**Background**

A university robotics group studies how a legged machine balances and works on two wheels. It needs a wheel-legged biped robot with a trunk and two arms, which it will build and run itself. The group already has a hydraulic test station. On its rigs, hoses that bend with the joints snag and disturb the force measurements.

**Goals**

- Hold 5 kg in each hand at a reach of at least 600 mm from the shoulder, and raise it to shoulder height both ahead and sideways.
- Raise and lower the hips by at least 400 mm with that load, and bow the trunk at least 45 degrees forward.
- Drive at 12 km/h or more on the level, and climb a 1 in 12 ramp for any length of time with the load.
- Measure position and force at every driven joint.
- No flexible hose may cross a moving joint.

**Constraints**

- Two robots a year.
- At most 80 kg, without load.
- In its working stance it passes a doorway 800 mm wide and 2,000 mm high.
- Oil comes from the station at 21 MPa, through a G1/4 supply and a G3/8 return at the robot's back. On-board electricity is 48 V.
- It carries the group's lidar (103 mm across, 72 mm high, one 1/4-20 thread), with a view all round except for the catch rope, and a depth camera 170 mm wide (two M4 threads, 80 mm apart).
- One stop on the robot and one in the operator's hand. Either one, or a lost connection, must cut both the oil supply and the wheel drive.
- It runs under an overhead catch rope with a two-leg sling, which must be able to carry it.
- Use is on dry floors and dry paving. Staff must reach valves and electronics without taking limbs off.

The designer's answer:

## What the loads ask of the joints

I size for the limits: 80 kg of robot and 10 kg of load.

- **Knee:** in a deep squat the shank lies almost level. Half of 90 kg on its full 350 mm gives 45 × 9.81 × 0.35 = 155 N m.
- **Shoulder:** 5 × 9.81 × 0.74 = 36 N m, and about 16 N m for the arm itself.
- **Elbow:** about 26 N m.
- **Waist:** about 45 kg. In a 45 degree bow with both loaded arms stretched ahead, its centre is about 0.57 m ahead: 45 × 9.81 × 0.57 = 252 N m.
- **Wheels:** 73 N up the ramp and about 18 N of rolling drag.

## Getting oil past the joints without hoses

| Choice | Taken | Rejected, and why |
|---|---|---|
| Cylinders | Bored into the links | Pivoted cylinders: each barrel swings, so each needs another moving oil joint |
| Oil across a joint | Through the joint's own spindle | Swivels beside the joint: they add width and need pipes that follow the motion |
| Trunk bow | A waist axis | Hips alone: a full squat takes 67 degrees and the bow 45, beyond the hip's 100 |
| Knee drive | Four-bar linkage | Plain crank: see below |
| Shoulder swing | Rack and pinion | Plain crank: see below |

There are eleven cylinders: waist, hips, knees, two axes at each shoulder, and elbows. Knee valves sit on the thigh and elbow valves on the upper arm, so oil crosses only seven joints.

A spindle has two ring channels between three seals of one 25 mm diameter, so pressure gives no axial thrust. At the waist, hips and shoulder lift an oil guide on its end feeds two rigid tubes, which lead to a port block beside the valves.

## Bores and levers

At 21 MPa a 20 mm bore with a 12 mm rod pulls 4.2 kN and pushes 6.6 kN. 

| Joint | Lever and force | Gives | Needs |
|---|---|---|---|
| Knee, deepest squat | 23 mm, 7.9 kN pull | 183 N m | 155 |
| Waist, 45 degree bow | 42 mm, 6.6 kN push | 279 N m | 252 |
| Shoulder swing | 22 mm, 4.2 kN pull | 92 N m | 52 |
| Shoulder lift | 22 mm at worst | 92 N m | 52 |
| Elbow | 14.6 mm at worst | 61 N m | 26 |

**Knee.** A 20 mm bore would give only 97 N m in the squat, so the knees have 25 mm. A plain crank covering 143 degrees with 70 mm of stroke has a 37 mm radius and only 12 mm of lever at its ends, or 93 N m. The four-bar keeps 23 mm where the load is greatest. Near the straight leg it falls to 8 mm, but there an upright load passes close to the knee, and a bow presses the leg straight. The linkage's dead centre lies about 8 degrees past straight, so a nose on the shank lands on the rocker at 1 degree of bend.

**Shoulder swing.** A crank for 130 degrees from 51 mm of stroke would end at 50 N m, 2 too few. A 22-tooth, module 2 pinion gives the same lever everywhere.

**Hip.** A 40 mm crank gives 169 N m in mid-range and 82 with the leg swung fully back. The bow with stretched arms puts about 130 N m on each hip; from the straight leg to the squat's 67 degrees the crank gives at least 136. That 5% rests on estimated masses and leaves out friction, so this bow isn't shown yet. With the arms hanging, each hip bears at least 27 N m less.

Hip, knee and waist rods end in sliders on size 12 rails, which take the links' side force. The swing racks run on rails too. The lift and elbow rods have plain eyes.

## Wheels that must balance

A gearbox would put backlash into the balancing loop, so a frameless motor drives each 280 mm wheel directly. Two motors at 8.2 N m give 2 × 8.2 / 0.14 = 117 N for any time, against 91 N on the ramp. Their 23 N m peak gives 329 N. At 1,550 degrees a second the tyre runs at 3.8 m/s, or 13.6 km/h. The tyre's middle lies between the two shaft bearings.

## Pieces for two robots a year

No mould or casting pattern is justified at this number.

| Pieces | Material | Process and what it asks |
|---|---|---|
| Thighs, upper arms, yoke, swing block, shoulder beam | 7075-T6 | Milled, hard anodised; cylinder bores honed; oil ways straight and plugged |
| Pelvis, shanks, sliders, oil guides, port blocks | 7075-T6 | Milled; inner corners rounded for the cutter |
| Load eyes | 7075-T6 | Turned; flats milled, the eye's edges chamfered |
| Motor housings, rims, deck, head posts | 6061-T6 | Milled or turned |
| Rods, spindles, shafts, pins | 42CrMo4 | Turned; rods ground and chromed |
| Racks, pinions | 42CrMo4 | Racks milled, pinions hobbed; teeth induction hardened |
| Link plates | 42CrMo4 | Laser-cut; both eyes reamed in one jig |
| Glands | Phosphor bronze | Turned |
| Frame plates, hood, brackets | 5052-H32 | Laser-cut, some bent |
| Covers, hands | ASA | Printed, most of them painted |

A knee cylinder's thinnest outer wall under pressure is 4.75 mm, round the 26.5 mm counterbore. Its hoop stress is 21 × 13.25 / 4.75 = 59 MPa, against a yield strength of about 500 MPa for 7075-T6. Fatigue isn't shown: the ports raise the stress locally and hard anodising lowers the fatigue strength, so the life under pressure cycles has to be worked out before release, and tested.

Valves, seals, bearings, rails, motors, probes and electronics are bought.

## Stops, wiring and the pack

The pack holds the battery, fuse, contactor, converter and computer. An inlet block carries the oil through it to couplings outside the hood. In this block sits a spring-return stop valve: without current it shuts off the supply and opens the robot's pressure line to return. Two relays hold the valve, the contactor and the wheel enable through both stops and a watchdog, so an unplugged remote lead acts as a stop. The two must give way to a certified safety relay that checks valve and contactor before each restart, and these to types that report their position; the performance level needed, and whether a single valve can reach it, has to be worked out to ISO 13849-1.

Each cylinder has two pressure sensors and a position probe in its hollow rod. The wheels have encoders, and their force follows from motor current. Cables are clipped to the links and cross the joints as slack loops.

## Building and reaching it

1. Wash the links, plug the oil ways, and fit rods, glands, rails and valves.
2. Close the hub motors, join shanks to thighs, and pin the knee linkages.
3. Bolt the hip spindles to the pelvis, slide on the legs, clamp the cranks, and add the oil guides.
4. Hang the yoke; add deck, shoulder beam, side plates and inlet block, then the trunk's covers and the arms.
5. Fit pack and head, with the cables laid as each piece goes on; flush, bleed and test; limb covers last, with the load eyes pushed in through the fists and screwed to the forearm tubes.

The hood carries no wires and comes off by six screws. Limb valves and boards lie under screwed lids and covers. For the swing valves the stop valve, the stop button's bracket and then the back plate come off.

## Checked against the brief

| Target | Result | Verdict |
|---|---|---|
| 5 kg a hand, 600 mm reach | 737 mm to the eye that the load hangs from; arm torques as above | Met by arms and load eyes; to be tested under load |
| Shoulder height, ahead and sideways | 95 degrees each way | Met |
| Hip travel 400 mm | About 500 mm | Met |
| Bow 45 degrees | 57; beyond about 50 the loaded arms must hang or be drawn in | Met at standstill with the arms hanging; with them stretched, the hips' torque has to be worked out again from weighed parts; friction and speed under full load to be tested |
| 12 km/h | 13.6 by motor speed | To be tested on battery |
| Ramp 1 in 12 | 117 N against 91 N | Met by the motors' rating; heating and battery life to be tested |
| Dry floors and paving | Rubber tyres; at 65 kg the peak thrust needs a friction of 329 / (65 × 9.81) = 0.52 | Met for grip, as dry concrete gives 0.6 or more; jolts from paving joints to be tested |
| Position and force | Sensed or derived at every drive | Met; calibration to be tested |
| No hose across a joint | Spindles and rigid tubes | Met |
| 80 kg | 65 kg estimated | To be weighed with oil and cables |
| Doorway | About 710 mm over the forearms; 1,550 mm high, 1,650 with straight legs | Met |
| Oil and 48 V supply | G1/4, G3/8, 48 V battery | Met |
| Lidar and camera | Lidar on top, camera below it; arms raised to shoulder height, ahead or sideways, stand in the lidar's view | Met with the arms lower, missed with them raised: taller head posts must lift the lidar clear, by a height to be worked out within the 450 mm that the doorway leaves; whether the sling's legs then still pass the head plate has to be checked |
| Both stops, lost connection | Cut oil and wheel drive | To be tested, also with the data lead pulled, when the computer must cease the watchdog's pulses; no certified performance level |
| Catch rope | Two M10 eyes, 230 kg each straight up, 170 at 45 degrees | Static load of 90 kg met; a fall to be tested |
| Access | Hood, lids and covers; back plate off for the swing valves | Met |

These weak spots remain:

- The hands are rigid printed fists, each held by one screw. They can't grip, and 5 kg hung on them would fall if screw or print broke. So the load hangs from a metal eye that reaches out through the fist and is held in the forearm tube by two M5 screws. A locking carabiner, one for each hand in the robot's kit, holds it in however the arm turns. What is held between both arms instead still rests on the prints, and can fall. This stays open: such a load must also be tied to both eyes.
- There are no brakes. After a stop the robot no longer balances, and its joints sink slowly. On a fixed rope long enough for squat and full bow it could drop about 800 mm, 500 from the legs and 300 from the trunk, so a self-locking retractable fall arrester must hang beside the rope and catch a fast fall sooner; the rope stays for a slow one, which doesn't lock it. Whether the arrester locks in time, yet not in a quick squat, and whether the M10 eyes bear its jerk, has to be worked out.
- Belly and thighs can meet, so the controller must keep hip and waist angles to a sum of 135 degrees.
- At the knee linkage's steepest point a full bending push loads the carriage sideways with 4.0 kN, above its 3.72 kN rating. The straightening pull gives 3.1 kN. So the controller must hold the bending push below 9.4 kN, which keeps the side load within the rating. Carriage life has to be worked out for that load, and needs a test.

## What a fall, a failed stop or a raised arm still asks for

The model that follows has none of three changes asked for above: the fall arrester, the safety relay with a valve and a contactor that report to it, and the lidar's taller posts. All three hold up its release.

design.py (build123d, millimetres) builds the pieces and their assembly, and ends with product, the parts list, where each made piece names the folder of its shop programs. Its other words: bodies: what moves as one, the first standing still; joins: how the copies of a body hold; joints: a tree, each at 0 in the pose drawn; loops: pins that close a linkage; couples: gears, screws, belts and cables; rolls: how it runs on the floor; cables: drawn only; order: each copy with the way it comes from, and how far; show: about six seconds of the product at work; along: threaded on before the wire is fixed; yearly: how many are made in a year; spec: the ratings, loads, sizes and flows of such a product; drives: what moves each axis; tools: tool points with their payload; balances: it walks, flies, swims or balances. Part 1 of 5:

FILE: design.py
"""A hose-less hydraulic wheel-legged humanoid: eleven servo cylinders bored into the links, two hub motors."""

import functools
import math
from bisect import bisect
from itertools import accumulate
from typing import NamedTuple

from build123d import *


# ---------------------------------------------------------------- skeleton
WHEEL_R = 140
SHANK_L, THIGH_L, UPPER_ARM_L = 350, 370, 312
LEG_X = 147  # middle of a leg from the robot's
WAIST_UP = 95  # hip axis to waist axis
SHOULDER_UP, SHOULDER_AHEAD, SHOULDER_X = 552, 60, 172  # side-lift axis from the waist axis
SHANK_LEAN, THIGH_LEAN, PELVIS_LEAN, ARM_LIFT = 22, 36, 10, 10
KNEE_BEND, ELBOW_BEND = SHANK_LEAN + THIGH_LEAN, {"left": 81, "right": 83}
HIP_RANGE, KNEE_RANGE, WAIST_RANGE = (-22, 100), (2, 145), (-10, 57)
SWING_RANGE, LIFT_RANGE, ELBOW_RANGE = (-35, 95), (0, 95), (0, 114)
SLAB, SLOT, SLOT_R = 32, 19, 5.5  # thigh, upper arm and yoke: half thickness, half width of their forks, corner radius
ELBOW_OUT, ELBOW_BACK = 68, 22  # elbow axis from the upper arm's own
ARM_FACE, ELBOW_FORK, ELBOW_R, YOKE_R = 95, 29, 23, 31  # outer face of the lower half of the upper arm; half width and radius of its cheeks; radius of the yoke's

# ---------------------------------------------------------------- servo cylinder, 21 MPa, along x from its mouth
BORE, KNEE_BORE, ROD_D, PISTON_L, PRESSURE = 20, 25, 12, 16, 21  # the knees carry the robot on their rod side, and so have the larger bore
LEG_STROKE, SHORT_STROKE = 71, 51
GLANDS = {BORE: (24, 27, 21), KNEE_BORE: (30, 33, 24)}  # thread, flange, hexagon
GLAND_PITCH, GLAND_L, COLLAR_L, COLLAR_FLANGE = 1.5, 24, 5, 1.5
COUNTERBORE, COUNTERBORE_L, BORE_RAMP = 1.5, 25, 1.3  # so much wider than the bore: the rod-end ports open here, clear of the piston's seal, which enters the bore behind them by a ramp of 30 degrees
ROD_THREAD, ROD_THREAD_L, PROBE_HOLE, ROD_KEY_L, ROD_RELIEF = 10, 11.5, 6, 8, (2, 0.3)
ROD_COLLAR_BORE, ROD_COLLAR_D, ROD_COLLAR_T = 10.2, {BORE: 20, KNEE_BORE: 23}, 2.5  # steel seat between the rod's shoulder and what it is screwed into, and the stop of the in-stroke
PISTON_GROOVES, GLAND_RING = [(1.4, 4, 3), (6.9, 2.2, 4.9), (10.6, 4, 3)], (15.5, 3, 2.4)  # start, width, floor's diameter less than the bore's: guide ring, seal, guide ring; the gland's back-up ring and O-ring
BACK_UP_T, SPLIT_RING_PLAY = 1, 0.02  # the back-up ring lies on the O-ring's dry side; play of it and of the guide rings in their bores
ROD_SEAL, WIPER = (4, 2.2, 16.9), (-3.5, 2.5, 17)  # start, width, floor
LIP_RECESS = (17.2, 0.5)  # the wiper's lip stands back, so that the rod collar bears only on the solid wall round the groove
END_ROOM, END_WALL, CELL_HALF = 4, 12, 18
VALVE_AT, VALVE_ASIDE, PORT_R, VALVE_SCREWS = 22, 1, 6.1, (13.1, 11.9)  # valve pad to ISO 10372 size 01
GALLERY_UP, THIGH_GALLERY_UP, CAP_GALLERY_OUT, FEED_PITCH, SENSOR_WALL = 16, 20, 9.5, 7.5, 8
CAP_GALLERY_UP = {BORE: 16, KNEE_BORE: 17.5}
PLUGS = {6: 6.5, 8: 8.5, 10: 11}  # ball expander plugs: diameter, length
DOWELS, DOWEL_LEADS = {4: 10, 6: 16}, {4: 0.63, 6: 1.2}  # ISO 8734: diameter, length; length of the lead
THIGH_VALVES, ARM_VALVES, CELL_OFF = 175, 156, 26  # valve station along the link; cylinders either side of its middle

# ---------------------------------------------------------------- linkages
PIN_D, PIN_PLAY, PIN_SEAT, PIN_HEAD, PIN_END, BUSH_D, BUSH_L, EYE_R = 10, 0.04, 9.97, (13, 1.5), 1.8, 12, 20, 9.5
BLADE, PLATE_T, PLATE_GAP = 13.5, 3, 0.2  # half width of cranks and sliders; link plates either side of them
LINK_GRIP, ROCKER_GRIP, PIN_WAY = BLADE + PLATE_GAP + PLATE_T, 28, 18  # half of what a pin holds between head and circlip; room for the opened circlip
SLIDER_BACK, SLIDER_FOOT, SLIDER_TOP, CARRIAGE_HOLES, CARRIAGE_SHIM = 24, 10, 12, 10, 0.5
RAIL_H, RAIL_PITCH, RAIL_GAP, RAIL_LONG, RAIL_SHORT, RAIL_SWING = 13, 25, 2.5, 120, 100, 145  # size 12 profile rail
RAIL_SEAT, KNEE_FORK, TONGUE_END, TONGUE_HALF, TONGUE_T = SLIDER_FOOT + RAIL_H, 290, 313, 7, 10  # a tongue carries the knee's rail into the fork
KNEE_FOOT = SLIDER_TOP + CARRIAGE_SHIM  # the knee's slider lies on its back, so that the larger gland passes over the rail
HIP_CRANK, HIP_LINK, HIP_BOW, HIP_PHASE, HIP_HEX = 40, 90, 6.5, 54, 30
CLAMP_AT, CLAMP_SEAT, CLAMP_SLIT = -24, 7, 2  # the screw that closes the hip crank on its hexagon
ROCKER_PIVOT, ROCKER_L, ROCKER_SPREAD, KNEE_LINK, COUPLER, KNEE_EAR, KNEE_PHASE = (-34, -20), 67, 17.5, 57.5, 49, 31.5, 146
KNEE_STOP, NOSE_FACE, NOSE_R = 1, 10, 2  # the bend at which the nose of the shank's ear lands on the rocker; length and corners of its face
ARM_LINK, LIFT_CRANK, LIFT_PHASE, LIFT_OFFSET, ELBOW_CRANK, ELBOW_PHASE = 80, 34, 138, 4, 30, 33
WAIST_CRANK, WAIST_PHASE, WAIST_CELL = 45, 113.5, 40
MODULE, TEETH, RACK_PITCH_UP, RACK_HALF, RACK_ENDS, RACK_CARRIAGES, PINION_HEX, PINION_L = 2, 22, 12, 7, (-35, 56), (-15.5, 30.5), 17, 20.3
PITCH_R = MODULE * TEETH / 2
HEX_PLAY, PINION_PLAY = 0.08, 0.02  # off the shaft, in a broached hexagon that is clamped, and in the pinion's

# ---------------------------------------------------------------- oil joints
SPINDLE_D, SPINDLE_END, SPINDLE_PLAY, GALLERY_R = 25, 66, 0.16, 5  # the lands stay clear of the bore while bearings and bushes give under load
CHANNELS, CHANNEL_D, CHANNEL_W, SEAL_PITCH, SEAL_W, SEAL_FLOOR = (13.5, 24.5), 21, 5, 11, 2.2, 20.1  # ring channels above the cheek
OIL_WAY, RADIAL_PORT = 5, 4.8
RELIEF_DEPTH, RELIEF_FLOOR, RELIEF_RAMP = 0.6, 4.4, 1  # ports open into a ramped groove, so that no seal rides over their edges
STATIC_PITCH, STATIC_W, STATIC_FLOOR, SET_SCREW_AT, SCALLOP_D = 10, 2.6, 21.8, -15.6, 16
GUIDE_R, GUIDE_H, GUIDE_MOUTH, GUIDE_SCREWS, FLANGE_T = 23, 35, 46, (37, 15), 8
GUIDE_FLANK = 10  # from the arm guide's tubes to its plugged face: the plugs' steps lie in solid metal
BLOCK_MOUTH, BLOCK_SCREWS = -34, [(-28, -14), (-28, 14), (21, 0)]
TUBE_D, TUBE_BORE, SOCKET, TUBE_GROOVE = 8, OIL_WAY, 10, (2.5, 1.3, 6.4)
FACE_RING_DEPTH, SEAL_LEAD = 1.15, 1  # seat of a face ring; lead-in of a bore that seals enter
HIP_FACE, HIP_FLANGE, HIP_FLANGE_T, HIP_PCD, PELVIS_HALF, PELVIS_SIDE, PELVIS_GALLERY = 81, 68, 12, 54, 84, 38, 5.5
BEARINGS = {"6907": (35, 55, 10), "6006": (30, 55, 13), "6905": (25, 42, 9), "6005": (25, 47, 12), "6203": (17, 40, 12), "6003": (17, 35, 10), "6906": (30, 47, 9), "6004": (20, 42, 12)}
SNAP_RINGS = {"6907": (57.8, 1.7, 0.85), "6006": (60.7, 2.08, 1.12), "6905": (44.8, 1.7, 0.85), "6005": (52.7, 2.06, 1.12), "6203": (44.6, 2.06, 1.12), "6003": (39.7, 2.06, 1.12)}  # ISO 464: across, from the face, thick
BEARING_GRIP, PILOT_PLAY = 0.02, 0.1  # seats in forks and motor caps are M7; play of a spigot in its milled recess
CENTRE = (1.5, 2.6)  # radius and depth of a centre hole
CIRCLIPS = {10: (9.6, 1, 1.8), 15: (14.3, 1, 2.2), 17: (16.2, 1, 2.3), 25: (23.9, 1.2, 3), 30: (28.6, 1.5, 3.5)}  # DIN 471: groove, thickness, width

# ---------------------------------------------------------------- shank and wheel
SHANK_HALF, SHANK_FRONT, SHANK_BACK, SHANK_FLOOR, SHANK_SLIM, SHANK_END = 44, 40, -14, 17, 22, 226
ANKLE_L, ANKLE_DEEP, TENON, TENON_L, ANKLE_SCREWS = 56, 20, 12, 21, (11, 10)
AXLE_D, SHIM_T = 17, 0.5
DRIVER_AT, DRIVER_HOLES = 46, [(-6, -28), (-6, 28), (24, -28), (24, 28)]
MOTOR_D, MOTOR_STACK, MOTOR_BORE, MOTOR_GAP_D, MOTOR_Z = 115, 50, 72, 87, -10  # frameless torque motor, and where its stack begins
MOTOR_END = MOTOR_Z + MOTOR_STACK
HOUSING_D, HOUSING_Z, HOUSING_PCD, CAP_T = 132, (MOTOR_Z - 20, MOTOR_END + 9), 124, 4
CAP_SPIGOT_L = 4  # the inner cap takes the whole stud of the cable gland, and leaves the leads 9.5 over the end winding
WHEEL_BEARINGS, HUB_FACE, HUB_PCD, HUB_END = (HOUSING_Z[0] - 5, MOTOR_END + 5), 68, 56, 74
HUB_PILOT, HUB_PLAY, SHAFT_END, HUB_SCREW_PCD, HUB_DOWEL_R = 29, 0.03, 67, 17, 10.5  # the hub is bolted to the end of the shaft
TYRE_Z, RIM_BED, RIM_LIP, RIM_WEB, HUB_CAP_D, HUB_CAP_PCD = (26, 70), 216, 224, 5, 156, 136
LEAD_GLAND, ENCODER_PCD, MOTOR_CABLE = (46, 0), 48, 9  # three phases of 2.5 mm2 and five Hall wires, through an M16 gland

# ---------------------------------------------------------------- torso frame, from the waist axis
YOKE_BACK, DECK_T, DECK_Y = -28, 10, (-70, 50)
DECK_SCREWS = [(x, y) for x in (-24, 24) for y in (-12, 18)]
RISER_X = 5.5
INLET_HALF, INLET_Z, INLET_END, INLET_EAR, INLET_SCREWS = 16, (157, 240), 168, 12, [(x, z) for x in (-24, 24) for z in (178, 216)]
CAVITY_Y, CAVITY_THREAD, CAVITY_STEPS, CAVITY_PORTS = 114, (22.225, 1.814, 15), ((20.5, 22), (17.48, 38), (15.875, 47.5)), (18.3, 34)  # SAE size 10 three-way cavity, 7/8-14 UNF: diameters and depths
RING_SEAT, VALVE_NECK, VALVE_RING = (23.9, 15, 2.54), (19.6, 3.2), (19.18, 2.46)  # SAE J1926 size 10: the seat's mouth, angle and depth; the neck under the hexagon; O-ring AS568-910
SUPPLY_PORT, FEED_PORT, RETURN_PORT = INLET_Z[1] - CAVITY_PORTS[0], INLET_Z[1] - CAVITY_PORTS[1], 172
LIFTING_EYE = (93, 20)  # from the middle of the shoulder axis
BEAM_HALF, BEAM_DEEP, BEAM_Z, BEAM_POCKET, BEAM_GALLERY = 118, 34, (-44, 28), 41, (10, -32.5)  # from the shoulder axis; the long galleries pass above the steps of the plugs in the underside
SWING_CHANNELS, PINION_AT, SHAFT_FACE, SHAFT_PCD, HEAD_D = (71.5, 82.5), 19, 136, 43, 54
SWING_ROD_Y, SWING_MOUTH, SWING_TOP, SWING_PAD, SWING_FRONT = PITCH_R + RACK_PITCH_UP, -86, 66, 41, (-30, 13.5)
SWING_EAR_X, SWING_EAR_T = 52, 20
SWING_SCREWS = [(i * SWING_EAR_X, j * PITCH_R) for i in (-1, 1) for j in (-1, 1)]  # the rear two stand under the racks' mesh
SIDE_T, BACK_T, PACK_HALF, PACK_Z, PACK_DEEP, HOOD_T = 5, 4, 88, (-4, 620), 110, 1.5
BEAM_END_SCREWS, DECK_END_SCREWS, DECK_BACK_SCREWS, SPACER_AT, YOKE_SPACER_AT = [(y, z) for y in (-27, 27) for z in (-36, 21)], (-55, -10, 35), (-60, 60), (38, 20), (26, 156)
PILLARS = [(x, z) for x in (-78, 78) for z in (165, 330, 600)]
HEAD_POST, HEAD_PLATE_T, HEAD_SCREWS, LIDAR_Y, CAMERA_Y, CAMERA_SCREWS = (50, 66, 37), 4, (58, 22), -22, -88, 40
BOARD_T, BOARD_UP = 1.6, 6
VALVE_BOARD, HUB_BOARD, BOARD_EDGE = (66, 48), (110, 92), 4
CYLINDER_SOCKETS = {"valve": (21, 18), "rod end": (21, -18), "cap end": (12.6, -18), "position": (4.2, -18)}  # each lead has a plug of its own
VALVE_SOCKETS, SOCKET_H = {"in": (-11, 18), "out": (11, 18), **{f"{channel} {lead}": (s * x, y) for channel, s in (("A", -1), ("B", 1)) for lead, (x, y) in CYLINDER_SOCKETS.items()}}, 4.5
HUB_SOCKETS = {"lidar": (-40, 24), "computer": (-25, 24), "left arm": (-8, 24), "right arm": (8, 24), "stop": (24, 24), "coil": (40, 24), "left wheel": (-20, 0), "battery": (0, 0), "right wheel": (20, 0), "stop valve": (8, -14.5),
               "inertial unit": (-39, -24), "deck": (-24, -24), "left leg": (-8.5, -24), "right leg": (8.5, -24), "keys": (26, -24), "converter": (41, -24), "panel": (22, -37), "tether": (-24, -37)}
THIGH_BOARD, ARM_BOARD, DECK_BOARDS, HUB_BOARD_Z = (237, -16), (107, 7), (76, -10), 372
# on the back plate: middle (x, z), size (across, up, deep)
UNITS = {"Battery": (0, 80, 130, 140, 90), "Contactor": (-54, 196, 34, 50, 58), "Fuse holder": (54, 196, 24, 56, 26), "Converter": (0, 292, 100, 58, 34), "Computer": (0, 478, 130, 112, 58)}
BRACKET_HALF, BRACKET_FOOT, BRACKET_H, BRACKET_T, BRACKET_TOP, BRACKET_SCREWS = 66, 84, 48, 2, PACK_DEEP - 1, (79, 16)
BRACKETS = {"Switch bracket": 284, "Stop bracket": 567}  # heights
STOP_HOLE, STOP_WINDOW, SOCKET_HOLE, SOCKET_WINDOW = 22.3, 43, 12.2, (63, 15)  # the stop button's panel hole is to IEC 60947-5-1; the hood's windows pass over button, switch and sockets
BACK_PANEL = {"Main switch": 50, "Charging socket": 26, "Remote stop socket": -26, "Data socket": -50}  # across
EAR, COUPLING_WINDOW = 7, (-INLET_HALF - 1, INLET_HALF + 1, INLET_Z[0] - 1, INLET_Z[1] + 1)
CABLE_PORTS = {"side": ((10, 28), [(-66, 372), (66, 372)]), "top": ((24, 24), [(0, 580)])}  # half sizes, middles
PORT_CORNER, TRIM_WALL, TRIM_LIP = 9, 1, 3
CLIP_BAND, CLIP_LEGS = 1.2, 2.6  # nylon P-clips; below, the places of their screws, and on the legs how they are turned
THIGH_CLIPS, SHANK_CLIPS, ARM_CLIP, BACK_CLIPS = [(148, 2, 75), (212, 4, 110)], {10: (88, 14, SHANK_HALF, 120), 12: (221, 12, SHANK_SLIM, 90)}, (88, 68), {10: (81, 194), 4: (80, 460)}
KNEE_CLIP, KNEE_CLIP_UP = (281, -14, 30), 12  # on a pillar: it holds the wheel's cables clear of the shank's cheek

# ---------------------------------------------------------------- forearm
LUG_END, SPIGOT_L, TUBE_OD, TUBE_WALL, TUBE_END, LUG_SCREWS = 52, 34, 30, 4, 360, (60, 76)
SLEEVE_SCREW, HAND_SCREW = 110, 312
LOAD_EYE, EYE_SCREWS, EYE_WAY = (425, 14, 10, 438), (336, 352), 11  # the eye's middle, diameter, thickness and end; its screws, and their way through the fist

# ---------------------------------------------------------------- covers
WALL, SEAM, BOSS_D, BOSS_FLOOR = 2.5, 0.6, 12, 3
# along the thigh: front of the ridge, front of its shoulders, half width of the ridge, inner side, outer side
THIGH_ROWS = [(0, 63, 55, 20, 54, 71), (60, 63, 55, 21, 56, 70.5), (130, 63, 56, 23, 58, 68), (220, 63, 58, 27, 61, 67), (275, 62, 59, 29, 62, 65), (315, 61, 59, 29, 51, 52), (336, 61, 59, 29, 50, 50), (405, 60, 58, 29, 50, 50)]
THIGH_SEAM, KNEE_WINDOW, KNEE_SIDE = 286, 353, 51.5
THIGH_EDGE = [(-70, 70), (-70, -52), (150, -54, 20), (262, -50, 20), (305, -27, 20), (THIGH_L + 29, -29, 28), (THIGH_L + 29, 29, 28), (KNEE_WINDOW, 30, 3), (KNEE_WINDOW, 70)]
THIGH_NOTCH = [(78, -60), (96, -8, 4), (182, 2, 4), (204, -60)]
THIGH_LID_ROWS = [(110, -33, 27, 57, 78, 3.5), (150, -46, 37, 54, 80, 3.5), (205, -46, 37, 53, 80, 3.5), (265, -39, 25, 54, 76, 3.5)]
THIGH_LID_SCREWS, THIGH_MID_SCREW = [(132, 17), (232, 15)], (140, 26)
THIGH_BARS, BAR_SCREWS, BAR_T = [(36, 32), (250, 44)], (26, 39.5), 5
KNEE_SCREWS = [(300, 2), (318, 14)]
# along the shank: front, half width
SHIN_ROWS = [(-10, 57, 49), (-2, 62, 49.5), (14, 70, 50), (60, 66, 50), (130, 54, 50)]
SHIN_WINDOW, SHIN_SCREWS, SHIN_VENTS = (18, 56, 36), [(48, 30), (96, 30)], (34, 7, 12)
SHIN_NOTCH = (30, 49, 20, 37)  # in its lower end, for the motor's and the encoder's cables
# along the hip axis: front, back, bottom, top, fullness
PELVIS_ROWS = [(-100, -47, 47, -47, 47, 2), (-74, -49, 49, -48, 49, 2), (-50, -66, 60, -57, 70, 2.8), (0, -72, 62, -60, 76, 3), (50, -66, 60, -57, 70, 2.8), (74, -49, 49, -48, 49, 2), (100, -47, 47, -47, 47, 2)]
PELVIS_SCREW, PELVIS_COLLAR = 71, (77, 90, 53)  # the collar beside each thigh: from, to, radius
# above the waist axis: front, half width of the middle panel, fall of the flanks, half width
CHEST_ROWS = [(328, -223, 62, 16, 151), (404, -223, 60, 18, 151), (438, -218, 56, 20, 149), (474, -207, 52, 22, 144), (500, -192, 50, 22, 139), (514, -150, 55, 12, 137), (544, -134, 60, 8, 135), (570, -124, 62, 7, 134), (586, -110, 60, 7, 131)]
BELLY_ROWS = [(78, -104, 62, 7, 96), (110, -133, 66, 9, 110), (150, -169, 70, 14, 126), (174, -190, 66, 24, 134), (250, -217, 60, 26, 143), (328, -219, 62, 16, 147), (404, -219, 60, 18, 147)]
GLUE_LINE = 0.1
GUARD_ROWS = [(20, -64, 26, 4, 62), (BELLY_ROWS[0][0] - GLUE_LINE, *BELLY_ROWS[0][1:])]  # it ends where a full bow brings the pelvis
PECTORAL = ((97, -200, 453), (0.3, -1, 0.3), 34, 38, 5)  # middle, the way it faces, half sizes, height
CHEST_HEM, FLANK_HEM = [(85, 382, 4), (102, 374, 6), (114, 333, 8), (160, 336)], [(-186, 300), (-184, 334), (-174, 368, 8), (60, 368), (60, 300)]  # the chest cover's lower edge, from the front and from the side
COVER_EDGE, NECK = -45, (70, 548)
CHEST_SCREWS, BELLY_SCREWS, BIB_SCREWS, COVER_SCREW_Y = (430, 490), (215, 300), [(64, 387.5), (64, 398)], -66
VENT = ((0, -217, 441), 21, 7, 8.1, 35, 29)  # lowest louvre, lean, count, pitch, half length at the bottom and at the top
BELLY_RECESS = [(38, 176, 6), (56, 250, 6)]
PANEL_AT, PANEL_TILT, PANEL_T = (0, -141, 117), 42, 2  # control panel under the belly
PANEL_HALF, PANEL_SCREWS, SWITCHES, SWITCH_CUT, SWITCH_TABS, BUTTONS = [(64, -44, 4), (72, 46, 4)], [(57, -37), (64, 39)], (-45, -15, 15, 45), (22, 28.5, -14), (11, 10), ((-36, -12, 12, 36), 24)
# down the upper arm: outer side, front, back
ARM_ROWS = [(-32, 52, -38, 64), (-26, 64, -39, 69), (-10, 76, -40, 71), (15, 84, -40, 72), (60, 91, -40, 71), (150, 96, -40, 68), (200, 101, -40, 66), (255, 101, -38, 66), (300, 101, -37, 78), (345, 101, -36, 78)]
ARM_LID_ROWS = [(48, 60, 106, -16, 56, 4), (100, 60, 116, -26, 60, 4.5), (204, 60, 120, -24, 58, 4.5)]
ARM_TRIM = [(-28, 20, 1.5), (-18, 28, 6), (0, 33, 20), (30, 30, 10), (58, 46, 10), (170, 69, 6), (182, 87, 2), (150, 86), (34, 72, 10), (12, 75, 6), (-20, 58, 20)]
ARM_SCREWS, ARM_LID_SCREWS, ARM_PLATE_SCREWS = [(215, 22), (245, 10)], [(157, -13), (188, 20)], [(96, 24), (60, 50), (234, 42)]
SLEEVE_ROWS = [(76, 30), (89, 46), (110, 56), (150, 53), (195, 47), (228, 43)]  # along the forearm: radius
HAND_ROWS = [(222, -33, 33, -33, 33, 2), (250, -39, 39, -38, 38, 2), (278, -36, 36, -34, 34, 2.2), (312, -50, 48, -42, 42, 3), (360, -53, 50, -45, 45, 3.6), (412, -48, 46, -43, 43, 3.6)]
THUMB_ROWS = [(296, -44, 30, -50, -20, 3), (340, -52, 40, -60, -20, 4), (398, -50, 34, -58, -20, 4)]
WRIST, HAND_SEAM, SEAM_GROOVE = 278, -18, (1.2, 0.8)  # the grooves round the wrist and along the fist: width, depth
ARM_TAB = (-22, -25, 20)  # corner and radius of the cover's back behind the shoulder, which passes the chest's flank with the arm raised forward
ARM_COVER_TURN = 45  # it lies cornerwise on the printer's bed
CAP_D, HIP_CAP_D, CAP_H, SHOULDER_BOSS, TRIM_T = 52, 78, 4, 52, 2.4


# ================================================================ drawing helpers
O, X, Y, Z = Vector(0, 0, 0), Vector(1, 0, 0), Vector(0, 1, 0), Vector(0, 0, 1)
UP = (Align.CENTER, Align.CENTER, Align.MIN)
DOWN = (Align.CENTER, Align.CENTER, Align.MAX)
ZX = Plane(O, x_dir=X, z_dir=-Y)  # sketches in x and z; extrudes towards -y


def polar(radius, degrees):
    return Vector(radius * math.cos(math.radians(degrees)), radius * math.sin(math.radians(degrees)), 0)


def heading(way):
    return math.degrees(math.atan2(way.Y, way.X))


class Frame(NamedTuple):
    """An origin and three axes. A mirrored limb has a left-handed frame, and so the same sizes as its twin."""
    origin: Vector = O
    x: Vector = X
    y: Vector = Y
    z: Vector = Z

    def way(self, *v):
        v = Vector(*v)
        return self.x * v.X + self.y * v.Y + self.z * v.Z

    def point(self, *p):
        return self.origin + self.way(*p)

    def inner(self, at=O, x=X, y=Y, z=Z):
        return Frame(self.point(at), self.way(x), self.way(y), self.way(z))

    def turned(self, at, degrees):
        return self.inner(at, polar(1, degrees), polar(1, degrees + 90))

    def facing(self, at, z=Z, x=None):
        z = Vector(z).normalized()
        x = Vector(x) if x is not None else (X if abs(z.X) < 0.7 else Y)
        x = (x - z * x.dot(z)).normalized()
        return self.inner(at, x, z.cross(x), z)

    def location(self, mirrored=False):
        return Location(Plane(self.origin, x_dir=self.x, z_dir=self.x.cross(self.y) if mirrored else self.z))


def rim(points):
    """A closed wire through corners (x, y, radius), counter-clockwise."""
    corners = [(Vector(p[0], p[1], 0), p[2] if len(p) > 2 else 0) for p in points]
    if sum(a.cross(b).Z for (a, _), (b, _) in zip(corners, corners[1:] + corners[:1])) < 0:
        corners.reverse()
    ends, edges = [], []
    for k, (p, r) in enumerate(corners):
        back, on = (corners[k - 1][0] - p).normalized(), (corners[(k + 1) % len(corners)][0] - p).normalized()
        half = math.acos(max(-1, min(1, back.dot(on)))) / 2
        reach = r / math.tan(half) if r else 0
        ends.append((p + back * reach, p + (back + on).normalized() * (r / math.sin(half) - r) if r else None, p + on * reach))
    for k, (start, middle, end) in enumerate(ends):
        if middle is not None:
            edges.append(Edge.make_three_point_arc(start, middle, end))
        if (ends[(k + 1) % len(ends)][0] - end).length > 1e-6:
            edges.append(Edge.make_line(end, ends[(k + 1) % len(ends)][0]))
    return Wire(edges)


def outline(points, plane=Plane.XY):
    return plane * Face(rim(points))


def oblong(x0, x1, y0, y1, radius=0, plane=Plane.XY):
    return outline([(x0, y0, radius), (x1, y0, radius), (x1, y1, radius), (x0, y1, radius)], plane)


def both_sides(half):
    return [*half, *((-p[0], *p[1:]) for p in reversed(half))]


def belt(circles, plane=Plane.XY):
    """The face inside a belt that runs counter-clockwise round circles (x, y, radius); a negative radius is a hollow."""
    runs = []
    for (xa, ya, ra), (xb, yb, rb) in zip(circles, circles[1:] + circles[:1]):
        span = Vector(xb - xa, yb - ya, 0)
        out = heading(span) - math.degrees(math.acos((ra - rb) / span.length))
        runs.append((Vector(xa, ya, 0) + polar(ra, out), Vector(xb, yb, 0) + polar(rb, out), out))
    edges = []
    for k, (x, y, r) in enumerate(circles):
        before, after = runs[k - 1], runs[k]
        if r:
            turn = (after[2] - before[2]) % 360 - (360 if r < 0 else 0)
            edges.append(Edge.make_three_point_arc(before[1], Vector(x, y, 0) + polar(r, before[2] + turn / 2), after[0]))
        edges.append(Edge.make_line(after[0], after[1]))
    return plane * Face(Wire(edges))


def disc(d, at=O, plane=Plane.XY):
    return plane * Pos(at) * Face(Wire.make_circle(d / 2))


def post(d, start, end):
    start, end = Vector(start), Vector(end)
    return Solid.make_cylinder(d / 2, (end - start).length, Plane(start, z_dir=end - start))


def prism(face, length, back=0):
    """The face swept along its normal, from `back` behind it to `length` before it."""
    way = face.normal_at()
    return Solid.extrude(Pos(way * -back) * face, way * (length + back))


def section_of(profile):
    """The half section (radius, z) of a turned piece, to revolve about z."""
    return outline(profile, ZX)


def smooth(rows, count):
    """Rows at even steps, on curves that pass through the given ones and never overshoot them."""
    steps = [math.hypot(b[0] - a[0], max(abs(v - u) for u, v in zip(a[1:], b[1:]))) for a, b in zip(rows, rows[1:])]
    rates = [[(v - u) / h for u, v in zip(a, b)] for a, b, h in zip(rows, rows[1:], steps)]
    slopes = [rates[0], *([2 * p * q / (p + q) if p * q > 0 else 0 for p, q in zip(a, b)] for a, b in zip(rates, rates[1:])), rates[-1]]
    out = []
    for i in range(count):
        s, k = i * sum(steps) / (count - 1), 0
        while k < len(steps) - 1 and s > steps[k]:
            s, k = s - steps[k], k + 1
        t, h = s / steps[k], steps[k]
        out.append([(1 + 2 * t) * (1 - t) ** 2 * a + t * (1 - t) ** 2 * h * p + t * t * (3 - 2 * t) * b + t * t * (t - 1) * h * q for a, b, p, q in zip(rows[k], rows[k + 1], slopes[k], slopes[k + 1])])
    return out


def inset(points, depths):
    """Counter-clockwise corners with each side moved in by its depth."""
    p = [Vector(q[0], q[1], 0) for q in points]
    ways = [(b - a).normalized() for a, b in zip(p, p[1:] + p[:1])]
    out = []
    for k, corner in enumerate(points):
        a, b = ways[k - 1], ways[k]
        turn = a.cross(b).Z
        moved = p[k] + (b * depths[k - 1] - a * depths[k]) / turn
        out.append((moved.X, moved.Y, corner[2] and max(corner[2] - math.copysign(WALL, turn), 1)))
    return out


def facets(rows, corners, plane, wall=0.0, ends=(0, 0), count=18, square=False):
    """A panelled skin: the loft of corners(*sizes) through rows (place, *sizes). With wall, the room inside it; ends moves its two ends."""
    rows = smooth(rows, count)
    cuts = [corners(*row[1:]) for row in rows]
    if wall:
        rooms = []
        for k, cut in enumerate(cuts):
            lo, hi, depths = max(k - 1, 0), min(k + 1, count - 1), []
            for j, (a, b) in enumerate(zip(cut, cut[1:] + cut[:1])):
                out = Vector(b[1] - a[1], a[0] - b[0], 0).normalized()
                drift = out.dot(Vector(cuts[hi][j][0] - cuts[lo][j][0], cuts[hi][j][1] - cuts[lo][j][1], 0))
                depths.append(wall * (1 if square and not k else math.hypot(1, drift / (rows[hi][0] - rows[lo][0]))))
            rooms.append(inset(cut, [(d + max(depths)) / 2 for d in depths]))
        cuts = rooms
    places = [rows[0][0] + ends[0], *(row[0] for row in rows[1:-1]), rows[-1][0] + ends[1]]
    return Solid.make_loft([plane.offset(place) * rim(cut) for place, cut in zip(places, cuts)])


def oval(x, y0, y1, z0, z1, power):
    """The outline across x: power 2 is an ellipse, 4 nearly square."""
    y, z, edges = (y0 + y1) / 2, (z0 + z1) / 2, []
    for high in (z1 - z, z0 - z):
        turns = [k * math.pi / 400 for k in range(401)]
        fine = [Vector(x, y + (y1 - y) * math.copysign(abs(math.cos(t)) ** (2 / power), math.cos(t)), z + high * (abs(math.sin(t)) ** (2 / power) if 0 < k < 400 else 0)) for k, t in enumerate(turns)]
        run = [0, *accumulate((b - a).length for a, b in zip(fine, fine[1:]))]
        spots = [(bisect(run, s := run[-1] * k / 12) - 1, s) for k in range(1, 12)]
        points = [fine[0], *(fine[i] + (fine[i + 1] - fine[i]) * ((s - run[i]) / (run[i + 1] - run[i])) for i, s in spots), fine[-1]]
        ways = [Vector(0, 0, math.copysign(run[-1] / 12, way * high)) for way in (1, -1)]
        edges.append(Edge.make_spline(points, ways, parameters=list(range(13)), scale=False))
    return Wire(edges)


def pebble(rows, wall=0.0, start=0, end=0, at=Plane.XY, count=24):
    """A smooth solid along x through rows (x, y0, y1, z0, z1, power). start, end: the edge radius that closes that end, or 0 to leave it open. With wall, the room inside."""
    if wall:
        slope = lambda k, i: (rows[min(k + 1, len(rows) - 1)][i] - rows[max(k - 1, 0)][i]) / (rows[min(k + 1, len(rows) - 1)][0] - rows[max(k - 1, 0)][0])
        rows = [(r[0], *(r[i] + wall * math.hypot(1, slope(k, i)) * (1 if i % 2 else -1) for i in range(1, 5)), r[5]) for k, r in enumerate(rows)]
    for way, radius in ((1, start), (-1, end)):
        (x, y0, y1, z0, z1, power), *rest = rows[::way]
        if radius:
            r, x = radius - wall, x + way * wall
            cap = [(x + way * r * (1 - math.sqrt(1 - f * f)), y0 + r * (1 - f), y1 - r * (1 - f), z0 + r * (1 - f), z1 - r * (1 - f), power) for f in (0.2, 0.4, 0.6, 0.8, 0.93, 1)]
        else:
            cap = [(x - way * bool(wall), y0, y1, z0, z1, power)]
        rows = (cap + rest)[::way]
    return Solid.make_loft([at * oval(*row) for row in smooth(rows, count)])


# ================================================================ frames of the links, as the robot stands
SIDES = {"left": 1, "right": -1}
WORLD = Frame()
AXLE = Vector(0, 0, WHEEL_R)


def downward(lean):
    """A link's axes when its lower end swings forward by so much: along it, and out of its front."""
    return Vector(0, -math.sin(math.radians(lean)), -math.cos(math.radians(lean))), Vector(0, -math.cos(math.radians(lean)), math.sin(math.radians(lean)))


KNEE = AXLE - downward(-SHANK_LEAN)[0] * SHANK_L
HIP = KNEE - downward(THIGH_LEAN)[0] * THIGH_L
PELVIS = Frame(HIP, X, -downward(-PELVIS_LEAN)[1], -downward(-PELVIS_LEAN)[0])
TORSO = Frame(PELVIS.point(0, 0, WAIST_UP))
BEAM = TORSO.inner((0, -SHOULDER_AHEAD, SHOULDER_UP))
YOKE = TORSO.inner(O, Z, -Y, X)
THIGH = {side: Frame(HIP + X * s * LEG_X, *downward(THIGH_LEAN), X * s) for side, s in SIDES.items()}  # along, front, outward
SHANK = {side: Frame(KNEE + X * s * LEG_X, *downward(-SHANK_LEAN), X * s) for side, s in SIDES.items()}
SHOULDER = {side: BEAM.inner((s * SHOULDER_X, 0, 0), -Z, X * s, Y) for side, s in SIDES.items()}  # down, outward, back
ARM = {side: SHOULDER[side].turned(O, ARM_LIFT) for side in SIDES}
ELBOW = {side: ARM[side].inner((UPPER_ARM_L, ELBOW_OUT, ELBOW_BACK), X, -Z, Y) for side in SIDES}  # down, front, outward
FOREARM = {side: ELBOW[side].turned(O, ELBOW_BEND[side]) for side in SIDES}


# ================================================================ holes
PITCHES = {3: 0.5, 4: 0.7, 5: 0.8, 6: 1, 8: 1.25}
CLEARANCE = {3: 3.4, 4: 4.5, 5: 5.5, 6: 6.6, 8: 9}
POINT = 0.5 / math.tan(math.radians(59))  # a drill's point, in diameters


class Bore(NamedTuple):
    """A hole from `at`, `depth` deep at its full diameter. kind: drilled, reamed, flat, the tapered seat of a port's O-ring, or a relief round `at` inside a bore.
    thread: (size, pitch, depth). fitting: what closes it. ramp: the length of a lead that is flatter than 45 degrees."""
    at: Vector
    along: Vector
    d: float
    depth: float
    kind: str = "drilled"
    thread: tuple = ()
    lead: float = 0
    through: bool = False
    fitting: str = ""
    ramp: float = 0

    @property
    def pilot(self):
        return self.d if self.kind != "reamed" else round(self.d - 0.3, 1) if self.d <= 13 else math.floor(2 * self.d - 0.2) / 2

    def within(self, frame):
        return self._replace(at=frame.point(self.at), along=frame.way(self.along))

    def solid(self):
        r, top = self.d / 2, (self.thread[0] if self.thread else self.d) / 2
        if self.kind == "relief":
            half = [(0, RELIEF_FLOOR / 2 + RELIEF_RAMP), (r, RELIEF_FLOOR / 2 + RELIEF_RAMP), (r + RELIEF_DEPTH, RELIEF_FLOOR / 2)]
            return Plane(self.at, z_dir=self.along).location * Solid.revolve(section_of(half + [(u, -z) for u, z in reversed(half)]), 360, Axis.Z)
        side = [(top + self.lead, 0), (top, self.ramp or self.lead)] if self.lead else [(top, 0)]
        if self.thread and self.thread[2] < self.depth:
            side += [(top, self.thread[2]), (r, self.thread[2])]
        side += [(top if self.thread and self.thread[2] >= self.depth else r - (self.depth - self.ramp) * (self.kind == "seat"), self.depth)]
        if self.through or self.kind in ("flat", "seat"):
            side += [(0, self.depth)]
        elif self.kind == "reamed":
            side += [(self.pilot / 2, self.depth), (0, self.depth + POINT * self.pilot)]
        else:
            side += [(0, self.depth + POINT * self.d)]
        return Plane(self.at, z_dir=self.along).location * Solid.revolve(section_of([(0, 0), *side]), 360, Axis.Z)


def drilled(at, along, d, depth, through=False, **more):
    return Bore(Vector(at), Vector(along).normalized(), d, depth, through=through, **more)


def passing(at, along, screw, depth):
    return drilled(at, along, CLEARANCE[screw], depth, True)


def reamed(at, along, d, depth, through=True, lead=0.5):
    return drilled(at, along, d, depth, through, kind="reamed", lead=lead)


def sunk(at, along, d, depth, lead=0):
    return drilled(at, along, d, depth, kind="flat", lead=lead)


def lead_in(at, along, d):
    """A chamfer at the far end of a bore."""
    return sunk(at, along, d, SEAL_LEAD + 0.2, SEAL_LEAD)


def tapped(at, along, size, engaged, pitch=None, depth=0, through=False, **more):
    pitch = pitch or PITCHES[size]
    core = round(size - pitch - 0.001, 1)
    if through:
        return drilled(at, along, core, engaged, True, thread=(size, pitch, engaged), **more)
    threaded = round(engaged + 1.5 * pitch + 0.05, 1)
    return drilled(at, along, core, max(depth, round(threaded + 1.5 * pitch + 0.2, 1)), thread=(size, pitch, threaded), **more)


def gallery(at, along, d, depth):
    """An oil drilling, and the step at its mouth on which an expander plug is set."""
    size = min(size for size in PLUGS if size > d + 0.5)
    return [drilled(at, along, size, PLUGS[size], fitting=f"Plug {size}"), drilled(Vector(at) + Vector(along) * PLUGS[size], along, d, depth - PLUGS[size])]


def relief(at, along, d=SPINDLE_D):
    return drilled(at, along, d, 0, kind="relief")


def scallop(at, along, toward):
    """A relief on one side of a spindle's bore only: the seals pass a set screw's hole untouched, and the rest of the land still carries the spindle."""
    return relief(Vector(at) + toward * (SPINDLE_D - SCALLOP_D) / 2, along, SCALLOP_D)


def dowel_seat(at, along, d):
    """Half of the dowel is pressed in here."""
    return reamed(at, along, d, DOWELS[d] / 2, False, 0.3)._replace(fitting=f"Dowel {d}")


def dowel_hole(at, along, d):
    """The other half slips in here."""
    return reamed(at, along, d + 0.03, DOWELS[d] / 2 + 0.5, False, 0.3)


def socket(at, along, d, depth):
    """The seat of an oil tube, and the drilling that goes on from it."""
    return [reamed(at, along, TUBE_D, SOCKET, False), drilled(Vector(at) + Vector(along) * SOCKET, along, d, depth - SOCKET)]


def face_port(at, along, d, depth, ring=5):
    """An oil drilling with the seat of an O-ring at its mouth."""
    return [sunk(at, along, ring + 3, FACE_RING_DEPTH), drilled(Vector(at) + Vector(along) * FACE_RING_DEPTH, along, d, depth - FACE_RING_DEPTH)]


def fork_seats(frame, half, lower, upper=None):
    """Bearing seats in line through both cheeks, with the recesses of the snap rings."""
    rings = {-1: SNAP_RINGS[lower], 1: SNAP_RINGS[upper or lower]}
    recesses = [sunk((0, 0, s * half), -Z * s, across + 0.6, back + thick) for s, (across, back, thick) in rings.items()]
    return [h.within(frame) for h in (reamed((0, 0, half), -Z, BEARINGS[lower][1] - BEARING_GRIP, 2 * half, lead=0), *recesses)]


def drillings(holes):
    return [hole.solid() for hole in holes]


def around(diameter, count, first=0):
    return [polar(diameter / 2, first + 360 * k / count) for k in range(count)]


def corners_of(size, edge):
    return [Vector(i * (size[0] / 2 - edge), j * (size[1] / 2 - edge), 0) for i in (-1, 1) for j in (-1, 1)]


def board_holes(frame, size=VALVE_BOARD):
    return [tapped(p, -Z, 3, 6).within(frame) for p in corners_of(size, BOARD_EDGE)]


def handed(part, side):
    """Handed pieces are drawn for the right; the left is their mirror image."""
    with BuildPart() as piece:
        add(part)
        if side == "left":
            mirror(about=Plane.XY, mode=Mode.REPLACE)
    return piece.part


# ================================================================ the servo cylinder as it is bored into a link
class Cell(NamedTuple):
    """frame: x into the bore from its mouth, y towards the cap-end gallery, z towards the valve pad."""
    frame: Frame
    stroke: float
    pad: float = SLAB
    fed: int = 1  # the side of the valve, along x, on which pressure comes in
    sensor: str = "Pressure sensor"
    bore: float = BORE
    feed: float = GALLERY_UP  # the galleries of pressure and return, above the bore's axis
    foot: float = SLIDER_FOOT  # the carriage's top, from the bore's axis

    @property
    def sensor_floor(self):
        return self.bore / 2 + SENSOR_WALL

    @property
    def bore_end(self):
        return GLAND_L + PISTON_L + self.stroke + END_ROOM

    @property
    def length(self):
        return self.bore_end + END_WALL

    @property
    def valve(self):
        """Its pressure port lies under the coil's socket."""
        return self.frame.inner((VALVE_AT, VALVE_ASIDE, self.pad), X * self.fed, Y * self.fed)

    def holes(self):
        level, thread = CAP_GALLERY_UP[self.bore] if self.pad == SLAB else self.pad - 14, GLANDS[self.bore][0]
        cap_end, a, b = self.bore_end - 2.8, VALVE_ASIDE + PORT_R, VALVE_ASIDE - PORT_R
        mouth, wide = tapped(O, X, thread, 9, GLAND_PITCH, lead=0.5), self.bore + COUNTERBORE
        sensor = lambda x, y, depth: tapped((x, y, -self.sensor_floor), Z, 6, 5, 0.75, depth, fitting=self.sensor)
        return [hole.within(self.frame) for hole in (
            mouth,
            reamed(X * mouth.depth, X, wide, COUNTERBORE_L - mouth.depth, False, (mouth.d - wide) / 2),
            reamed(X * COUNTERBORE_L, X, self.bore, self.bore_end - COUNTERBORE_L, False, COUNTERBORE / 2)._replace(ramp=BORE_RAMP),
            tapped((self.length, 0, 0), -X, 8, END_WALL - 3, 1, through=True, fitting="probe"),
            *gallery((self.length, CAP_GALLERY_OUT, level), -X, 7, self.length - VALVE_AT),
            drilled((VALVE_AT, b, self.pad), -Z, 3.3, self.pad - 6),
            drilled((VALVE_AT, a, self.pad), -Z, 3.3, self.pad - level),
            *(drilled((VALVE_AT + s * PORT_R, VALVE_ASIDE, self.pad), -Z, 3.3, self.pad - self.feed) for s in (-1, 1)),
            *(tapped((VALVE_AT + i * VALVE_SCREWS[0], VALVE_ASIDE + j * VALVE_SCREWS[1], self.pad), -Z, 4, 6) for i in (-1, 1) for j in (-1, 1)),
            sensor(VALVE_AT, b, 13),
            sensor(cap_end, a, self.sensor_floor + level))]

    def pocket(self):
        """The sensors' pocket in the face opposite the valve."""
        corners = [self.frame.point(x, y, 0) for x, y in ((8, -18), (self.length - 6, -18), (self.length - 6, 14.5), (8, 14.5))]
        return outline([(p.X, p.Y, 6.5) for p in corners], Plane.XY.offset(-self.sensor_floor))

    def rail(self, length):
        """The rail's own frame: x along it, z up from its seat."""
        return self.frame.inner((-RAIL_GAP - length / 2, -self.foot - RAIL_H, 0), X, -Z, Y)


def rail_holes(length):
    """It is cut 5 beyond its last hole, at the cylinder's end."""
    return [length / 2 - 5 - k * RAIL_PITCH for k in reversed(range((length - 10) // RAIL_PITCH + 1))]


def rail_seat(frame, length):
    return [tapped((x, 0, 0), -Z, 3, 4.5).within(frame) for x in rail_holes(length)]


def cell_pair(station, middle, stroke, **more):
    """Two cylinders side by side, one working up the link and one down it, with their valves abreast."""
    return (Cell(Frame(Vector(station - VALVE_AT, middle - CELL_OFF, 0), X, -Y, Z), stroke, **more), Cell(Frame(Vector(station + VALVE_AT, middle + CELL_OFF, 0), -X, Y, Z), stroke, fed=-1, **more))


def feed_holes(station, middle, level=GALLERY_UP):
    """Return (the nearer) and pressure: down from the port block, and across to both valves."""
    reach, edge = CELL_OFF + VALVE_ASIDE, CELL_OFF + CELL_HALF
    return [*(h for s in (-1, 1) for h in gallery((station + s * FEED_PITCH, middle + s * edge, level), -Y * s, 5.2, edge + reach)),
            *(drilled((station + s * FEED_PITCH, middle, SLAB), -Z, OIL_WAY, SLAB - level) for s in (-1, 1)),
            *guide_seats(station, middle)]


def guide_seats(station, middle):
    spots = [(GUIDE_SCREWS[0], middle + s * GUIDE_SCREWS[1]) for s in (-1, 1)] + [(station + x, middle + y) for x, y in BLOCK_SCREWS]
    return [tapped((x, y, SLAB), -Z, 4, 6) for x, y in spots] + [dowel_seat((x, middle, SLAB), -Z, 4) for x in (GUIDE_SCREWS[0], station + BLOCK_SCREWS[0][0])]  # the dowels take the tubes' thrust


def fork(start, end, low, high):
    """The room between a link's cheeks from x = start (its closed end, with round corners) to end, and from y = low to high."""
    return extrude(outline([(start, -SLOT, SLOT_R), (start, SLOT, SLOT_R), (end, SLOT), (end, -SLOT)], ZX.offset(-high)), high - low, mode=Mode.PRIVATE)


# ================================================================ bought parts
CAP_HEADS = {3: (5.5, 2.5), 4: (7, 3), 5: (8.5, 4), 6: (10, 5), 6.35: (9.5, 4.76), 8: (13, 6)}  # head, key
BUTTON_HEADS = {3: (5.7, 1.65, 2), 4: (7.6, 2.2, 2.5), 5: (9.5, 2.75, 3)}  # head, height, key


def hexagon(across, z=0, turn=0):
    return outline([tuple(p)[:2] for p in around(across / math.cos(math.radians(30)), 6, turn)], Plane.XY.offset(z))


def shank_of(d, length):
    return [(0, -length), (0.39 * d, -length), (d / 2, 0.12 * d - length), (d / 2, 0)]


def make_cap_screw(d, length):
    head, key = CAP_HEADS[d]
    with BuildPart() as screw:
        revolve(section_of([*shank_of(d, length), (head / 2, 0), (head / 2, 0.9 * d), (head / 2 - 0.1 * d, d), (0, d)]), Axis.Z)
        extrude(hexagon(key, d), -0.55 * d, mode=Mode.SUBTRACT)
    return screw.part


def make_button_screw(d, length):
    head, high, key = BUTTON_HEADS[d]
    with BuildPart() as screw:
        revolve(section_of([*shank_of(d, length), (head / 2, 0), (head / 2, 0.15 * high), (0.42 * head, 0.55 * high), (0.22 * head, high), (0, high)]), Axis.Z)
        extrude(hexagon(key, high), -0.6 * high, mode=Mode.SUBTRACT)
    return screw.part


def make_set_screw(d, length):
    with BuildPart() as screw:
        revolve(section_of([*shank_of(d, length), (0, 0)]), Axis.Z)
        extrude(hexagon(d / 2), -0.5 * length, mode=Mode.SUBTRACT)
    return screw.part


def make_plug(d):
    """As set: the ball has spread the sleeve's ribs into the bore."""
    r, length = d / 2 + 0.04, PLUGS[d]
    with BuildPart() as plug:
        revolve(section_of([(0, -length), (r - 0.3, -length), (r, 0.3 - length), (r, 0), (0.35 * d, 0), (0.35 * d, -0.3 * d), (0.2 * d, -0.1 * d), (0, -0.05 * d)]), Axis.Z)
    return plug.part


def make_dowel(d):
    lead = DOWEL_LEADS[d]
    with BuildPart() as dowel:
        with Locations(Z * lead):
            Cylinder(d / 2, DOWELS[d] - lead, align=UP)
        fillet(dowel.edges().sort_by(Axis.Z)[-1], 0.08 * d)
        Cone(d / 2 - lead * math.tan(math.radians(15)), d / 2, lead, align=UP)
    return dowel.part


def make_eye_bolt():
    """DIN 580 M10."""
    with BuildPart() as bolt:
        revolve(section_of([*shank_of(10, 17), (12.5, 0), (12.5, 3.5), (3, 8), (0, 8)]), Axis.Z)
        with Locations(Location((0, 0, 22.6), (90, 0, 0))):
            Torus(17.5, 5)
    return bolt.part

def make_ring(inner, outer, width):
    with BuildPart() as ring:
        Cylinder(outer / 2, width, align=UP)
        Cylinder(inner / 2, width, align=UP, mode=Mode.SUBTRACT)
    return ring.part


def make_o_ring(bore, cord):
    with BuildPart() as ring:
        Torus((bore + cord) / 2, cord / 2)
    return ring.part


def make_lip_seal(floor, face, width):
    """A seal as fitted in its groove: seated on the diameter `floor`, its lip 0.35 past the diameter `face`."""
    out = math.copysign(0.35, face - floor)
    with BuildPart() as seal:
        revolve(section_of([(floor / 2, 0), (face / 2 - out / 2, 0), (face / 2 + out, width / 2), (face / 2 - out / 2, width), (floor / 2, width)]), Axis.Z)
    return seal.part


def make_flanged_bush():
    with BuildPart() as bush:
        revolve(section_of([(10, -1.5), (15, -1.5), (15, 0), (11.5, 0), (11.5, 18.5), (10, 18.5)]), Axis.Z)
    return bush.part


def make_circlip(shaft):
    groove, thick, wide = CIRCLIPS[shaft]
    with BuildPart() as clip:
        with BuildSketch():
            with Locations((0, 0.2 * wide)):
                Circle(groove / 2 + 0.8 * wide)
            with Locations((0, -0.3 * groove)):
                Rectangle(3.4 * wide, groove / 2, align=(Align.CENTER, Align.MAX))
            Circle(groove / 2 + 1.3 * wide, mode=Mode.INTERSECT)
            Circle(groove / 2, mode=Mode.SUBTRACT)
            Rectangle(1.1 * wide, groove, align=(Align.CENTER, Align.MAX), mode=Mode.SUBTRACT)
        extrude(amount=thick)
    return clip.part


def make_inner_race(number):
    bore, outside, width = BEARINGS[number]
    return make_ring(bore, bore + 0.32 * (outside - bore), width)


def make_outer_race(number, snap=False):
    bore, outside, width = BEARINGS[number]
    inner, lip, ring = (bore + 0.32 * (outside - bore)) / 2 + 0.03, outside / 2 - 0.16 * (outside - bore), []
    if snap:
        across, back, thick = SNAP_RINGS[number]
        ring = [(outside / 2, width - back - thick), (across / 2, width - back - thick), (across / 2, width - back), (outside / 2, width - back)]
    with BuildPart() as race:
        revolve(section_of([(inner, 0.3), (lip, 0.3), (lip, 0), (outside / 2, 0), *ring, (outside / 2, width), (lip, width), (lip, width - 0.3), (inner, width - 0.3)]), Axis.Z)
    return race.part


def make_standoff(d, length, stud):
    with BuildPart() as standoff:
        extrude(hexagon(CAP_HEADS[d][0] if d < 5 else 8), length)
        revolve(section_of([*shank_of(d, stud), (0, 0)]), Axis.Z)
        add(post(d, (0, 0, length), (0, 0, max(length - 2.5 * d, 0.8))), mode=Mode.SUBTRACT)
    return standoff.part


RAIL_SECTION = [(6, 0), (6, 5), (5, 5.5), (5, 6.5), (6, 7), (6, 8)]


def make_rail(length):
    with BuildPart() as rail:
        extrude(outline(both_sides(RAIL_SECTION), Plane.YZ), length / 2, both=True)
        with Locations(*((x, 0, 8) for x in rail_holes(length))):
            CounterBoreHole(1.75, 3, 4.5)
    return rail.part


def make_carriage():
    with BuildPart() as carriage:
        with Locations((0, 0, 3)):
            Box(32.4, 2 * BLADE, RAIL_H - 3, align=UP)
            Box(45.4, 2 * BLADE - 1, RAIL_H - 3.5, align=UP)
        extrude(outline(both_sides([(y + 0.04, z + 0.5 * (z == 8)) for y, z in RAIL_SECTION]), Plane.YZ), 25, both=True, mode=Mode.SUBTRACT)
        add([post(3, p + Z * RAIL_H, p + Z * (RAIL_H - 4)) for p in corners_of((2 * CARRIAGE_HOLES,) * 2, 0)], mode=Mode.SUBTRACT)
    return carriage.part


VALVE_FOOT, VALVE_H = 6, 30


def make_servo_valve():
    with BuildPart() as valve:
        extrude(oblong(-17, 17, -16, 16, 3), VALVE_FOOT)
        extrude(oblong(-17, 17, -8, 8, 2), 17)
        extrude(oblong(-9, 9, -16, 16, 2), 17)
        with Locations((0, 0, 17)):
            Cylinder(12.5, VALVE_H - 17, align=UP)
        chamfer(valve.edges().group_by(Axis.Z)[-1], 2)
        add(post(7, (0, 0, 23), (17, 0, 23)))  # socket of the coil's plug
        add([post(4.4, p, p + Z * VALVE_FOOT) for p in corners_of([2 * v for v in VALVE_SCREWS], 0)], mode=Mode.SUBTRACT)
        add([post(3.3, p, p + Z * 5) for p in around(2 * PORT_R, 4)], mode=Mode.SUBTRACT)
    return valve.part


def make_pressure_sensor(angled=False):
    """The lead leaves its tip; under the arm plates it leaves the side of a cap that can be turned."""
    with BuildPart() as sensor:
        revolve(section_of([*shank_of(6, 5), (4, 0), (4, 10), (2, 12), (0, 12)]), Axis.Z)
        extrude(hexagon(10), 4)
        if angled:
            add(post(4, Z * 7, (5, 0, 7)))
    return sensor.part


def make_stop_valve():
    """A screw-in cartridge with its coil; the hexagon bears on z = 0."""
    (thread, _, engaged), (_, (upper, middle), (lower, end)) = CAVITY_THREAD, CAVITY_STEPS
    with BuildPart() as valve:
        revolve(section_of([(0, 1.5 - end), (lower / 2 - 0.03, 1.5 - end), (lower / 2 - 0.03, -middle), (7, -middle), (7, -30), (upper / 2 - 0.03, -30), (upper / 2 - 0.03, -23), (8, -23), (8, 3 - engaged),
                            (thread / 2, 3 - engaged), (thread / 2, -VALVE_NECK[1]), (VALVE_NECK[0] / 2, -VALVE_NECK[1]), (VALVE_NECK[0] / 2, 0), (12, 0), (12, 9), (22, 9, 2), (22, 58, 2), (9, 58), (9, 66), (0, 66)]), Axis.Z)
        extrude(hexagon(25.4), 8)
        extrude(oblong(0, 28, -9, 9, 2, Plane.XY.offset(42)), 14)  # socket of the coil's plug
    return valve.part


def make_probe(stroke):
    reach = END_WALL + END_ROOM + stroke + 3
    with BuildPart() as probe:
        revolve(section_of([(0, -reach), (2.5, -reach), (2.5, -7), (4, -6.5), (4, 0), (5.5, 0), (5.5, 12), (2.5, 14), (0, 14)]), Axis.Z)
        extrude(hexagon(12), 5)
    return probe.part


def make_coupling(thread, across):
    with BuildPart() as coupling:
        revolve(section_of([(3, -11), (thread / 2 - 0.8, -11), (thread / 2, -10), (thread / 2, 0), (across / 2 - 1, 0), (across / 2 - 1, 40), (across / 2 - 3, 42), (across / 2 - 3, 48), (across / 2 - 4.5, 50), (across / 2 - 3, 52), (across / 2 - 3, 64), (3, 64)]), Axis.Z)
        extrude(hexagon(across) - disc(6), 12)
    return coupling.part


def make_stator():
    with BuildPart() as stator:
        add(make_ring(MOTOR_GAP_D, MOTOR_D, MOTOR_STACK))
        with PolarLocations(MOTOR_GAP_D / 2, 24):
            Box(2.4, 1.2, MOTOR_STACK, align=UP, mode=Mode.SUBTRACT)
    return stator.part


def make_windings():
    inner, outer = MOTOR_GAP_D / 2 + 1.3, MOTOR_D / 2 - 2.8
    with BuildPart() as windings:
        revolve(section_of([(inner, 0), (outer, 0), (outer, 4.5), (outer - 2, 6.5), (inner + 2, 6.5), (inner, 4.5)]), Axis.Z)
    return windings.part


def make_rotor():
    with BuildPart() as rotor:
        add(make_ring(MOTOR_BORE, MOTOR_GAP_D - 1.2, MOTOR_STACK + 4))
        with PolarLocations(MOTOR_GAP_D / 2, 28):
            Box(7, 0.5, MOTOR_STACK + 4, align=UP, mode=Mode.SUBTRACT)
    return rotor.part


def make_encoder():
    with BuildPart() as encoder:
        extrude(belt([(-ENCODER_PCD / 2, 0, 4), (0, 0, 20), (ENCODER_PCD / 2, 0, 4), (0, 0, 20)]), 2)
        Cylinder(17, 9, align=UP)
        chamfer(encoder.edges().group_by(Axis.Z)[-1], 1)
        add([post(3.4, p, p + Z * 2) for p in around(ENCODER_PCD, 2)], mode=Mode.SUBTRACT)
    return encoder.part


def make_magnet():
    with BuildPart() as magnet:
        Cylinder(3, 3, align=UP)
    return magnet.part


def make_tyre():
    (low, high), bed, lip = TYRE_Z, RIM_BED / 2, RIM_LIP / 2
    with BuildPart() as tyre:
        revolve(section_of([(bed - 0.3, low + 3), (lip, low + 3), (lip, low), (WHEEL_R, low, 16), (WHEEL_R, high, 16), (lip, high), (lip, high - 3), (bed - 0.3, high - 3)]), Axis.Z)
        for z, first in ((low - 1, 0), (high - 16, 6)):  # tread
            with Locations((0, 0, z)), PolarLocations(WHEEL_R, 30, first):
                Box(9, 5, 17, align=UP, mode=Mode.SUBTRACT)
    return tyre.part


def unit_holes(name):
    _, _, wide, high, _ = UNITS[name]
    if wide > 60:
        return corners_of((wide + 2 * EAR, high - 24), 0)
    return [Vector(0, s * (high / 2 + EAR), 0) for s in (-1, 1)]


def make_unit(name, fins=0, studs=0):
    """A boxed electrical unit on a 3 mm foot with screw holes."""
    _, _, wide, high, deep = UNITS[name]
    holes = unit_holes(name)
    with BuildPart() as unit:
        extrude(oblong(-wide / 2, wide / 2, -high / 2, high / 2, 4), deep)
        chamfer(unit.edges().group_by(Axis.Z)[-1], 1.5)
        for p in holes:
            extrude(oblong(min(p.X, 0) - 5, max(p.X, 0) + 5, p.Y - 5 - EAR * (p.X == 0 and p.Y > 0), p.Y + 5 + EAR * (p.X == 0 and p.Y < 0), 2), 3)
        add([post(4.5, p, p + Z * 3) for p in holes], mode=Mode.SUBTRACT)
        if fins:
            with Locations((0, 0, deep)), GridLocations(wide / (fins + 1), 0, fins, 1):
                Box(wide / (fins + 1) - 2.5, high, 10, align=DOWN, mode=Mode.SUBTRACT)
        for k in range(studs):
            y = (k - (studs - 1) / 2) * high / studs
            add(post(8, (0, y, deep), (0, y, deep + 8)))
    return unit.part
